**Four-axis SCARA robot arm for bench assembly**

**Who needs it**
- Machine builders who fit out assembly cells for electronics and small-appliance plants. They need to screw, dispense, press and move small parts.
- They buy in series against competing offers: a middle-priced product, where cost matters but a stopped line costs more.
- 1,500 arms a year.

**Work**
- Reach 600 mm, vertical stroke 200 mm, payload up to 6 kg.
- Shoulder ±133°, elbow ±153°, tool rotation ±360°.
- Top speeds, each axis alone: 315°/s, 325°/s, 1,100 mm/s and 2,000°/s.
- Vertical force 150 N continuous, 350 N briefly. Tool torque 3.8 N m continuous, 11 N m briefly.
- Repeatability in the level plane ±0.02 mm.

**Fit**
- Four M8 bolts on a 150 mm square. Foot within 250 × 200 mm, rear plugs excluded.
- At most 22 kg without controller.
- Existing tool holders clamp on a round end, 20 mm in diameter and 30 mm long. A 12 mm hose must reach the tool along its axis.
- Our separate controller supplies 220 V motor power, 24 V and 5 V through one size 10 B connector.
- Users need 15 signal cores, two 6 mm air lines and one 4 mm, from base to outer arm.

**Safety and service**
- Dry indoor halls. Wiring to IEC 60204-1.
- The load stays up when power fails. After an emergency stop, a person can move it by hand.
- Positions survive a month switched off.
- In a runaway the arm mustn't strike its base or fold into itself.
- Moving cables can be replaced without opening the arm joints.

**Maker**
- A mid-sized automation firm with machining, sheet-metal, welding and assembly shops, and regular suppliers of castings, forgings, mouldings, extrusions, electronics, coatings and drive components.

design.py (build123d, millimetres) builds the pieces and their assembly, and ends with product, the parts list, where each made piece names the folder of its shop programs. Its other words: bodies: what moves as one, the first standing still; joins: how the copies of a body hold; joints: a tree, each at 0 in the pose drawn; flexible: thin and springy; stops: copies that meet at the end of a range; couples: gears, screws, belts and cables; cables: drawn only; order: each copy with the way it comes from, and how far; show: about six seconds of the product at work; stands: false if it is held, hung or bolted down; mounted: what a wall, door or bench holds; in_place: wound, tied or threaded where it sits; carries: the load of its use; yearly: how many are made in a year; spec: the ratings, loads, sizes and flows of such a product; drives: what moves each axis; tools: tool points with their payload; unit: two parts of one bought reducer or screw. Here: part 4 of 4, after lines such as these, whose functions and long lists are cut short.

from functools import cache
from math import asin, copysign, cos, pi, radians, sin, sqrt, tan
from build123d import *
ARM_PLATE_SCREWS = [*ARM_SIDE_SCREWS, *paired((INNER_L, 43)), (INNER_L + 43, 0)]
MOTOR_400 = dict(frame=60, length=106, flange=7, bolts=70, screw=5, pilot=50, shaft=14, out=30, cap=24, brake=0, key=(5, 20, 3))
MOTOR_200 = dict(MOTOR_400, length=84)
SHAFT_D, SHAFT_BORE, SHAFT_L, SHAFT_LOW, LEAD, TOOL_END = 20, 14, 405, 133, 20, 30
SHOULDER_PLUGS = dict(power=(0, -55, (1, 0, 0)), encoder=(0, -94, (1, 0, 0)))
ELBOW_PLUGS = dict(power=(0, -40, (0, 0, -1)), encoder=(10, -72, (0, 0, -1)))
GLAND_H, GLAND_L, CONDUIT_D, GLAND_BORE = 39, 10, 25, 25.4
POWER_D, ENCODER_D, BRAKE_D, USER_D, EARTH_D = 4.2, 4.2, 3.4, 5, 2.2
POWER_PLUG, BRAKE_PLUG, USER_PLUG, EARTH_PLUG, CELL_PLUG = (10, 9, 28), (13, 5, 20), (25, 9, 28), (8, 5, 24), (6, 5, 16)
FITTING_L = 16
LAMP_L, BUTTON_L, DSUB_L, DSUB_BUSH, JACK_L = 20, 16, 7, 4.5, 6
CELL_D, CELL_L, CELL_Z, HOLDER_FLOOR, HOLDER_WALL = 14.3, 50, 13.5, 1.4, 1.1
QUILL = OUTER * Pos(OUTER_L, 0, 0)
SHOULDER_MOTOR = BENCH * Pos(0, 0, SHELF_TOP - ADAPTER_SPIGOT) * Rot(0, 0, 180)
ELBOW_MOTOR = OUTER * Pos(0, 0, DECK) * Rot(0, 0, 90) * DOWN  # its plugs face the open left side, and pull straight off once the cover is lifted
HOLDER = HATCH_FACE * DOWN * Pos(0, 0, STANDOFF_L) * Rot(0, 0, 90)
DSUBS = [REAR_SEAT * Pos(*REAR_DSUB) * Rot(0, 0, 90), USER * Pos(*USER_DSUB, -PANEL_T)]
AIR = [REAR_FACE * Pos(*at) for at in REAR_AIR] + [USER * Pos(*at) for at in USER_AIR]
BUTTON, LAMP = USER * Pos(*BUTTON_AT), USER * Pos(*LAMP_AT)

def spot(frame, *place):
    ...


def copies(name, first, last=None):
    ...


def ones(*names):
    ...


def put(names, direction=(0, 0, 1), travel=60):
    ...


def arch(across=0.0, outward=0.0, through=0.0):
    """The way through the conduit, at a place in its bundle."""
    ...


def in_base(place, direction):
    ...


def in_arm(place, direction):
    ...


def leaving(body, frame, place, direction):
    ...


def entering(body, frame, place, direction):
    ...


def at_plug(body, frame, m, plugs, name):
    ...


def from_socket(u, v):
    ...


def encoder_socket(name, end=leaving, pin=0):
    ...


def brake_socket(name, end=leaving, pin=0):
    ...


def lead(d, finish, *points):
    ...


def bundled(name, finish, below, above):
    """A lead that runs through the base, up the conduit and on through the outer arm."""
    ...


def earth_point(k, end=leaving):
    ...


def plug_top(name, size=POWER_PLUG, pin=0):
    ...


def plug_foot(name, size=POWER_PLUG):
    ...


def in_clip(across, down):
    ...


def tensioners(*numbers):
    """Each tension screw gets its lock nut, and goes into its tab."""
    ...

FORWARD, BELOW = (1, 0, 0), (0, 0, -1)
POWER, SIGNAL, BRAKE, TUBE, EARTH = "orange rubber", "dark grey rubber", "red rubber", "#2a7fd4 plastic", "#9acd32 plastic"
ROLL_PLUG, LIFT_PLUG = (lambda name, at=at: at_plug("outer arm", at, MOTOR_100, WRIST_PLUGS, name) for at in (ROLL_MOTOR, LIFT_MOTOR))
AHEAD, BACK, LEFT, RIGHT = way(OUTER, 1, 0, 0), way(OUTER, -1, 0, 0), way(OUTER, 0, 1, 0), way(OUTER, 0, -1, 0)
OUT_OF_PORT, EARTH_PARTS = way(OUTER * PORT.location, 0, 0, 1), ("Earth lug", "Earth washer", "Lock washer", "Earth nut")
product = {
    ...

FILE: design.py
    "drives": [
        {"joint": "shoulder", "by": ["Shoulder stator-1", "Shoulder rotor-1"], "rated": 75, "peak": 178, "speed": 315, "brake": False},
        {"joint": "elbow", "by": ["Elbow stator-1", "Elbow rotor-1"], "rated": 38, "peak": 96, "speed": 325, "brake": False},
        {"joint": "lift", "by": ["Lift stator-1", "Lift rotor-1"], "rated": 150, "peak": 350, "speed": 1100, "brake": True, "with": "roll"},
        {"joint": "roll", "by": ["Roll stator-1", "Roll rotor-1"], "rated": 3.8, "peak": 11, "speed": 2000, "brake": True},
    ],
    "tools": [{"on": "Shaft-1", "at": spot(QUILL, 0, 0, SHAFT_LOW), "payload_kg": 6}],
    # The controller holds the mains fuses, the four servo amplifiers with their current limits, and the two-channel stop circuit, which cuts their power and lets the brakes close.
    # Its relays, closed without current, short the windings of the unpowered lift and roll motors. Without mains, its 24 V 1.2 A h battery feeds the brake button, but not the brake contact.
    # Through the rear socket come:
    #   motor power, 220 V three-phase with earth from each amplifier: shoulder 2.6 A (8 A peak) by 4 x 0.75 mm2; elbow 1.6 A (5 A), lift and roll 0.9 A (3 A) each by 4 x 0.34 mm2 and a coded plug in the base;
    #   5 V 1 A, four encoder pairs and their screen, to the encoder board, which adds 3.6 V 0.2 mA from the cell through a diode and a resistor, holds that for half an hour in a 0.47 F capacitor,
    #     and gives each encoder its own socket size and its own screened lead of three pairs, 0.08 mm2; the screens join the frame at the board's screws;
    #   24 V 1 A, 0 V and the controller's brake contact and lamp output, by a flat plug in the base to the brake board, which has a 1 A fuse, feeds both brakes (0.3 A each), quenches each at 34 V and feeds the lamp (20 mA);
    #     the button releases the brakes by hand;
    #   protective earth, to the rear panel, whose two other studs lead it to the base's screw and, by a latched plug, to the harness bracket's stud: one lead to a locked stud.
    #     Each motor is also earthed through the leading contact of its own power plug.
    # The user's 15 cores, with a plug in the base, and three air tubes run from the rear panel to the user panel. The leads hang in loops, so that the rear panel and the bottom plate come 60 mm away.
    # The cell comes out on its hatch, and its plug with it. There is no fan.
    "cables": [
        lead(CONDUIT_D, "black plastic", arch()),
        lead(6, POWER, from_socket(-12, -6), in_base((-127, 34, 70), (1, 0, 0)), in_base((-77, 49, 117), (0.1, -0.6, 1)), in_base((-80, 5, 124), (-0.1, -1, -1)), at_plug("base", SHOULDER_MOTOR, MOTOR_400, SHOULDER_PLUGS, "power")),
        lead(POWER_D, POWER, from_socket(6, -12), in_base((-100, 21, 46), (1, -0.2, 0)), plug_foot("elbow_power")),
        lead(POWER_D, POWER, from_socket(0, -24), in_base((-100, 18, 36), (1, 0, 0.1)), plug_foot("lift_power")),
        lead(POWER_D, POWER, from_socket(-6, -18), in_base((-100, 24, 39), (1, 0.2, 0)), plug_foot("roll_power")),
        lead(BRAKE_D, BRAKE, from_socket(9, 10), in_base((-96, 13, 55), (1, -0.9, -0.1)), plug_foot("brakes", BRAKE_PLUG)),
        lead(USER_D, SIGNAL, leaving("base", DSUBS[0], (0, 0, -DSUB_L), BELOW), in_base((-97, -18, 52), (1, 0, -0.3)), plug_foot("user", USER_PLUG)),
        bundled("elbow_power", POWER, [plug_top("elbow_power"), in_base((-102, 2, 134), (-1, -0.4, 0))], [in_arm((-1, 34, 330), (0.1, 0.1, -1)), at_plug("outer arm", ELBOW_MOTOR, MOTOR_200, ELBOW_PLUGS, "power")]),
        bundled("roll_power", POWER, [plug_top("roll_power"), in_base((-102, 23, 126), (-1, -0.7, 0.3))], [in_arm((31, 14, 361), (0.8, 0.1, -1)), ROLL_PLUG("power")]),
        bundled("lift_power", POWER, [plug_top("lift_power"), in_base((-110, 14, 125), (-1, -0.4, 0.3))], [in_arm((62, 4, 375), (1, 0, 0.4)), in_arm((67, 4, 377), (1, 0, 0.4)), in_clip(-0.6, 2.2), LIFT_PLUG("power")]),
        lead(6, SIGNAL, from_socket(0, 16), in_base((-100, 19, 103), (1, -0.1, 0.5)), in_base((-56, 0, 97), (0.5, -0.6, -1)), in_base((-78, -6, 50), (-1, 0.3, -0.8)), encoder_socket("controller", entering)),
        lead(ENCODER_D, SIGNAL, encoder_socket("shoulder"), in_base((-105, -11, 57), (0.2, -0.1, 1)), in_base((-75, -4, 67), (1, 0.5, -0.8)), at_plug("base", SHOULDER_MOTOR, MOTOR_400, SHOULDER_PLUGS, "encoder")),
        bundled("elbow_encoder", SIGNAL, [encoder_socket("elbow"), in_base((-82, -54, 77), (0.4, 0.3, 1)), in_base((-90, -19, 111), (-0.6, 1, 0.5))], [in_arm((13, 23, 369), (-0.2, 0.7, -1)), at_plug("outer arm", ELBOW_MOTOR, MOTOR_200, ELBOW_PLUGS, "encoder")]),
        bundled("roll_encoder", SIGNAL, [encoder_socket("roll"), in_base((-62, -26, 60), (0.7, 0, 1)), in_base((-56, -24, 114), (-0.9, 0.1, 1))], [in_arm((43, 16, 359), (1, 0.6, -0.5)), ROLL_PLUG("encoder")]),
        bundled("lift_encoder", SIGNAL, [encoder_socket("lift"), in_base((-73, -42, 73), (0.2, 0.2, 1)), in_base((-132, 6, 137), (0, 0, 1))], [in_arm((74, 2, 389), (1, 0, 0.7)), in_arm((77, 2, 391), (1, 0, 0.7)), in_clip(-0.6, -2.2), LIFT_PLUG("encoder")]),
        lead(1.3, BRAKE, plug_top("cell", CELL_PLUG, 1), in_base((-116, -47, 122), (-0.3, 0, 1)), entering("base", HOLDER, (-CELL_L / 2, 0, CELL_Z), (-1, 0, 0))),
        lead(1.3, "black rubber", plug_top("cell", CELL_PLUG, -1), in_base((-132, -49, 70), (-0.4, 0.7, -1)), entering("base", HOLDER, (CELL_L / 2, 0, CELL_Z), FORWARD)),
        lead(2.2, BRAKE, encoder_socket("cell"), in_base((-64, -10, 30), (0, -1, 0)), in_base((-84, -48, 26), (-1, -0.3, 0)), plug_foot("cell", CELL_PLUG)),
        bundled("brakes", BRAKE, [plug_top("brakes", BRAKE_PLUG), in_base((-100, -12, 124), (-1, 0, 0.6))], [in_arm((30, -7, 355), (0.8, -0.3, -1)), brake_socket("controller", entering)]),
        lead(2.2, BRAKE, brake_socket("roll"), ROLL_PLUG("brake")),
        lead(2.2, BRAKE, brake_socket("lift"), in_arm((65, 13, 353), (0.4, -0.2, 1)), in_clip(2.9, 0), LIFT_PLUG("brake")),
        *[lead(1.6, colour, brake_socket("lamp", pin=pin), entering("outer arm", LAMP, (0, 3 * pin, -LAMP_L), BELOW)) for pin, colour in ((-1, BRAKE), (1, "black rubber"))],
        *[lead(1.6, SIGNAL, brake_socket("button", pin=pin), in_arm((62, pin - 26, 352), (0.6, -0.6, 1)), entering("outer arm", BUTTON, (0, 2 * pin, -BUTTON_L), BELOW)) for pin in (-1, 1)],
        lead(EARTH_D, EARTH, from_socket(12, -24), in_base((-100, 1, 41), (-0.1, -1, -0.1)), earth_point(0, entering)),
        lead(EARTH_D, EARTH, earth_point(2), in_base((-106, 6, 85), (0.4, 1, -0.1)), earth_point(4, entering)),
        lead(EARTH_D, EARTH, earth_point(1), in_base((-112, 16, 57), (0.1, -1, -0.8)), plug_foot("earth", EARTH_PLUG)),
        bundled("earth", EARTH, [plug_top("earth", EARTH_PLUG), in_base((-110, -14, 100), (0, 0, 1))], [in_arm((21, -22, 385), (1, -0.2, 0)), earth_point(3, entering)]),
        bundled("user", SIGNAL, [plug_top("user", USER_PLUG), in_base((-97, 0, 122), (-1, 0.5, -0.2))], [in_arm((59, 12, 364), (1, 0.2, 0.2)), in_arm((63, 13, 365), (1, 0.3, 0.3)), entering("outer arm", DSUBS[1], (0, 0, -DSUB_L), BELOW)]),
        bundled("air_1", TUBE, [leaving("base", AIR[0], (0, 0, -FITTING_L), BELOW), in_base((-91, -24, 49), (0.8, -0.2, 1)), in_base((-100, -6, 106), (-1, 0.5, 0.9))],
                [in_arm((45, -9, 373), (1, -0.4, -0.2)), entering("outer arm", AIR[4], (0, 0, -FITTING_L), BELOW)]),
        bundled("air_2", TUBE, [leaving("base", AIR[1], (0, 0, -FITTING_L), BELOW), in_base((-99, -42, 92), (-0.5, 0.5, 1)), in_base((-101, -40, 96), (-0.5, 0.5, 1))],
                [in_arm((39, -12, 368), (1, -0.5, 0.1)), entering("outer arm", AIR[3], (0, 0, -FITTING_L), BELOW)]),
        bundled("air_3", TUBE, [leaving("base", AIR[2], (0, 0, -FITTING_L), BELOW), in_base((-83, -30, 57), (1, 0.4, 0.9)), in_base((-97, -11, 109), (-1, 0.1, 0.7))],
                [in_arm((39, -2, 368), (1, -0.2, 0.1)), entering("outer arm", AIR[5], (0, 0, -FITTING_L), BELOW)]),
    ],
    "order": [
        put("Base-1"), *[put(name, BELOW, 170) for name in ("Earth lug-5", "Earth washer-5", "Lock washer-5", "Earth screw-1")],
        {"group": "shoulder drive", "steps": [
            put(ones("Shoulder stator", "Shoulder encoder", "Shoulder rotor")), put("Motor key-1", (-1, 0, 0), 40), put("Motor seal-1"), put("Motor flange-1"), put(copies("Motor screw", 4), BELOW, 130),
            put("Flange dowel-1"), put("Flange dowel-2", BELOW), put("Shoulder housing seal-1"), put(ones("Shoulder flexspline", "Shoulder wave generator", "Shoulder circular spline")), put(copies("Holding screw", 2)),
            put("Wave washer-1"), put("Wave screw-1"), put("Shoulder output seal-1")]},
        put("@shoulder drive", travel=170), put(copies("Shoulder ring screw", 12), travel=80), put(copies("Shoulder stop screw", 2)),
        {"group": "inner arm", "steps": [put("Inner arm-1"), put(copies("Elbow stop screw", 2)), put("Elbow dowel-1"), put("Shoulder dowel-1", BELOW)]},
        {"group": "stop block", "steps": [put("Stop block-1"), put("Shoulder buffer-1", BELOW)]},
        {"group": "elbow block", "steps": [put("Elbow block-1"), put("Elbow buffer-1", BELOW)]},
        {"group": "elbow motor", "steps": [put(ones("Elbow stator", "Elbow encoder", "Elbow rotor")), put("Motor key-2", LEFT, 40)]},
        {"group": "arms", "steps": [
            put("Chassis-1"), put("@elbow block", BELOW), put("Elbow block screw-1"), put(["Elbow dowel-2", "Nose buffer-1"], BELOW), put(copies("Dowel sleeve", 2)),
            put("Port washer-1", OUT_OF_PORT), put("Port screw-1", OUT_OF_PORT), put("Motor seal-2"), put("@elbow motor", travel=100), put(copies("Motor screw", 5, 8), travel=120),
            put("Elbow housing seal-1", BELOW, 70), put(ones("Elbow flexspline", "Elbow wave generator", "Elbow circular spline"), BELOW, 70), put(copies("Elbow ring screw", 12), BELOW, 80), put("Wave washer-2", BELOW), put("Wave screw-2", BELOW),
            put("Elbow output seal-1", BELOW), put("@inner arm", BELOW), put(copies("Elbow screw", 16), BELOW, 70),
            put("Plug seal-1", BELOW), put("Elbow plug-1", BELOW), put("Arm plate-1", BELOW), put(copies("Arm plate screw", len(ARM_PLATE_SCREWS)), BELOW), put("@stop block", BELOW), put(copies("Stop block screw", 2), BELOW)]},
        put("@arms"), put(copies("Shoulder screw", 16), travel=80), put([*copies("Screw cap", 16), "Thread cap-1"]),
        put(ones("Spline nut ring", "Spline nut"), travel=120), put(copies("Spline ring screw", 6), travel=120),
        {"group": "bracket", "steps": [
            put("Harness bracket-1"), put(copies("Standoff", 7, 10), BACK, 70), put(copies("Bracket nut", 2), BELOW, 20), put("Earth stud-4", AHEAD, 30), put("Edge guard-1", AHEAD, 30)]},
        # The bracket is lowered just ahead of its place, past the elbow motor's sockets, and slid back onto its holes.
        {"put": ["@bracket"], "path": [[0, 0, 20], [8 * v for v in AHEAD], [0, 0, 100]]}, put(copies("Bracket screw", 4), travel=180), put("Brake board-1", AHEAD, 25), put(copies("Board screw", 5, 8), AHEAD, 25),
        {"group": "roll pulley", "steps": [put("Roll pulley-1"), put("Roll guide ring-1"), put("Roll guide ring-2", BELOW)]},
        {"group": "roll drive", "steps": [
            put("Motor plate-1"), put(copies("Plate nut", 4), BELOW), *tensioners(1, 2), put(ones("Roll stator", "Roll brake", "Roll encoder", "Roll rotor")), put(copies("Small motor screw", 4), travel=130),
            put("Pulley key-1", LEFT, 70), put("@roll pulley", BELOW), put("Roll set screw-1", RIGHT, 70), {"put": ["Roll belt-1"], "in_place": "threaded"}]},
        put("@roll drive", travel=190), put(copies("Plate washer", 4), travel=170), put(copies("Plate screw", 4), travel=170),
        {"group": "countershaft", "steps": [
            put("Countershaft-1"), put("Countershaft key-1", AHEAD, 30),
            put(["Bearing outer ring-1", "Bearing inner ring-1"]), put("Inner spacer-1"), put("Outer spacer-1"), put(["Bearing outer ring-2", "Bearing inner ring-2"]),
            put("End washer-1"), put("End screw-1")]},
        {"group": "pinion", "steps": [put("Spline pinion-1"), put("Small guide ring-1"), put("Small guide ring-2", BELOW)]},
        {"group": "roll stage", "steps": [
            put("Motor plate-2"), put(copies("Plate nut", 5, 8), BELOW), *tensioners(3, 4), put("Bearing housing-1"), put(copies("Housing screw", 4)), put("@countershaft", travel=80), put("Circlip-1"),
            put("@pinion", BELOW), {"put": ["Spline belt-1"], "in_place": "threaded"}, put("Counter pulley-1", BELOW), put("End washer-2", BELOW), put("End screw-2", BELOW)]},
        put("@roll stage", travel=190), put(copies("Plate washer", 5, 8), travel=170), put(copies("Plate screw", 5, 8), travel=170),
        put("Spline pulley-1", travel=170), put(copies("Spline pulley screw", 6), travel=170),
        {"group": "lift pulley", "steps": [put("Lift pulley-1"), put("Large guide ring-1", BELOW), put("Large guide ring-2")]},
        {"group": "lift drive", "steps": [
            put("Motor plate-3"), put(copies("Plate nut", 9, 12), BELOW), *tensioners(5, 6), put(ones("Lift stator", "Lift brake", "Lift encoder", "Lift rotor")), put(copies("Small motor screw", 5, 8), travel=130),
            put("Pulley key-2", LEFT, 70), put("@lift pulley", BELOW), put("Lift set screw-1", RIGHT, 70), {"put": ["Lift belt-1"], "in_place": "threaded"}]},
        put("@lift drive", travel=170), put(copies("Plate washer", 9, 12), travel=150), put(copies("Plate screw", 9, 12), travel=150),
        {"group": "quill", "steps": [
            put(ones("Shaft", "Screw nut ring", "Screw nut")), put("Nut plate-1", BELOW, 200), put(copies("Screw ring screw", 6), travel=250), put("Screw pulley-1", BELOW, 180), put(copies("Screw pulley screw", 4), BELOW, 180)]},
        # The two dowel sleeves line the screw nut up with the spline nut; the belts are tensioned after it is screwed down.
        put("@quill", travel=290), put(copies("Nut plate screw", 3), travel=260), put("Lift buffer-1", travel=240),
        # The user panel is the harness's gland plate: socket, lamp, button and air tubes are wired to it at the bench, and tested with it.
        {"group": "harness", "steps": [
            put("User panel-1"), put(copies("Roof nut", 4), BELOW), put(["Air fitting 6-3", "Release ring 6-3"]), put("Fitting nut-4", BELOW), put(["Air fitting 6-4", "Release ring 6-4"]), put("Fitting nut-5", BELOW),
            put(["Air fitting 4-2", "Release ring 4-2"]), put("Fitting nut-6", BELOW), put(ones("Brake button", "Brake button cap")), put("Fitting nut-7", BELOW),
            put("Lamp-1"), put("Lamp nut-1", BELOW), put("User socket-2", BELOW), put(copies("Jack screw", 3, 4)),
            put("Clip stud-1"), put("Lead clip-1", BELOW), put("Lock washer-6", BELOW), put("Clip nut-1", BELOW), put(["Conduit gland-2", "Gland insert-2"]), put("Gland nut-1", BELOW)]},
        # It drops into the bracket's fork, and its leads through the slit into the window. Then the motors and the brake board are plugged in, and the earth lug is nutted down from the open rear.
        put("@harness", travel=160), put(copies("User panel screw", 2), travel=140), *[put(f"{name}-4", BACK, 70) for name in EARTH_PARTS],
        # The conduit's free end, with its plugs and the top plate, goes through the cover's roof and through the band; for service both slide back along it.
        {"group": "cover", "steps": [put("Cover-1"), put("Tower cap-1"), put(copies("Tower cap screw", 2), BELOW, 210)]},
        put("@cover", travel=280), put(copies("Roof screw", 4), travel=140), put("Band-1", travel=280), put(copies("Band screw", 6), travel=280),
        # The top plate is screwed onto the gland at the bench, so the harness comes as a finished unit and isn't wound up.
        {"group": "top plate", "steps": [put("Top plate-1"), put(["Conduit gland-1", "Gland insert-1"])]},
        put("@top plate", travel=90), put(copies("Top plate screw", 4), travel=80),
        {"group": "bottom plate", "steps": [put("Bottom plate-1"), put(copies("Standoff", 4), BELOW), put("Encoder board-1"), put(copies("Board screw", 4))]},
        put("@bottom plate", BELOW), put(copies("Bottom screw", 4), BELOW),
        # All plugs of the base are made through the rear opening.
        put("User line plug-1", (-1, 0, 0), 110), put(ones("Harness plug", "Elbow power plug", "Lift power plug", "Roll power plug"), (-1, 0, 0), 110),
        put("Earth plug-1", (-1, 0, 0), 110), {"put": ["Cell plug-1"], "path": [[0, 20, 0], [-70, 0, 0]]},
        {"group": "rear panel", "steps": [
            put("Rear panel-1"), put(copies("Socket nut", 4) + copies("Hatch nut", 2), FORWARD), put(copies("Earth stud", 3), (-1, 0, 0)),
            put([*ones("Socket housing", "Socket insert"), *copies("Socket lever", 2)], (-1, 0, 0)), put(copies("Socket screw", 4), (-1, 0, 0)),
            put(["Air fitting 6-1", "Release ring 6-1"], (-1, 0, 0), 80), put("Fitting nut-1", FORWARD), put(["Air fitting 6-2", "Release ring 6-2"], (-1, 0, 0), 80), put("Fitting nut-2", FORWARD),
            put(["Air fitting 4-1", "Release ring 4-1"], (-1, 0, 0), 80), put("Fitting nut-3", FORWARD), put("User socket-1", FORWARD), put(copies("Jack screw", 2), (-1, 0, 0)),
            *[put(copies(name, 3), FORWARD) for name in EARTH_PARTS]]},
        put("@rear panel", (-1, 0, 0)), put(copies("Rear panel screw", 4), (-1, 0, 0), 70),
        {"group": "cell hatch", "steps": [
            put("Cell hatch-1"), put(copies("Standoff", 5, 6), (-1, 0, 0)), put("Cell holder-1", FORWARD), put(copies("Holder screw", 2), FORWARD), put("Encoder cell-1", FORWARD)]},
        put("@cell hatch", (-1, 0, 0)), put(copies("Hatch screw", 2), (-1, 0, 0), 70),
        put("Stop collar-1", BELOW), put("Collar circlip-1", BELOW), put("Collar screw-1", RIGHT, 40), put("Stop collar-2"), put("Collar circlip-2"), put("Collar screw-2", LEFT, 40),
        put(copies("Foot washer", 4), travel=30), put(copies("Foot screw", 4), travel=40),
    ],
    "show": [
        {"move": {"shoulder": -10, "elbow": -30, "roll": 45}, "seconds": 0.7}, {"move": {"lift": -120}, "seconds": 0.6}, {"move": {"lift": 0}, "seconds": 0.6},
        {"move": {"shoulder": 45, "elbow": 45, "roll": -180}, "seconds": 1.3}, {"move": {"lift": -120}, "seconds": 0.6}, {"move": {"roll": 200}, "seconds": 0.7}, {"move": {"lift": 0}, "seconds": 0.6},
        {"move": {"shoulder": 0, "elbow": 0, "roll": 0}, "seconds": 1},
    ],
    "stands": False,
    "mounted": ["Base-1", *copies("Foot screw", 4)],
    "carries": [{"on": ["Shaft-1"], "newtons": 60}],
    "spec": {"grams": 20000, "volts": 220, "mates": [["Base-1", "holes 150"]], "loads": [{"on": "Shaft-1", "newtons": 350, "way": [0, 0, 1], "at": spot(QUILL, 0, 0, SHAFT_LOW)}]},
}
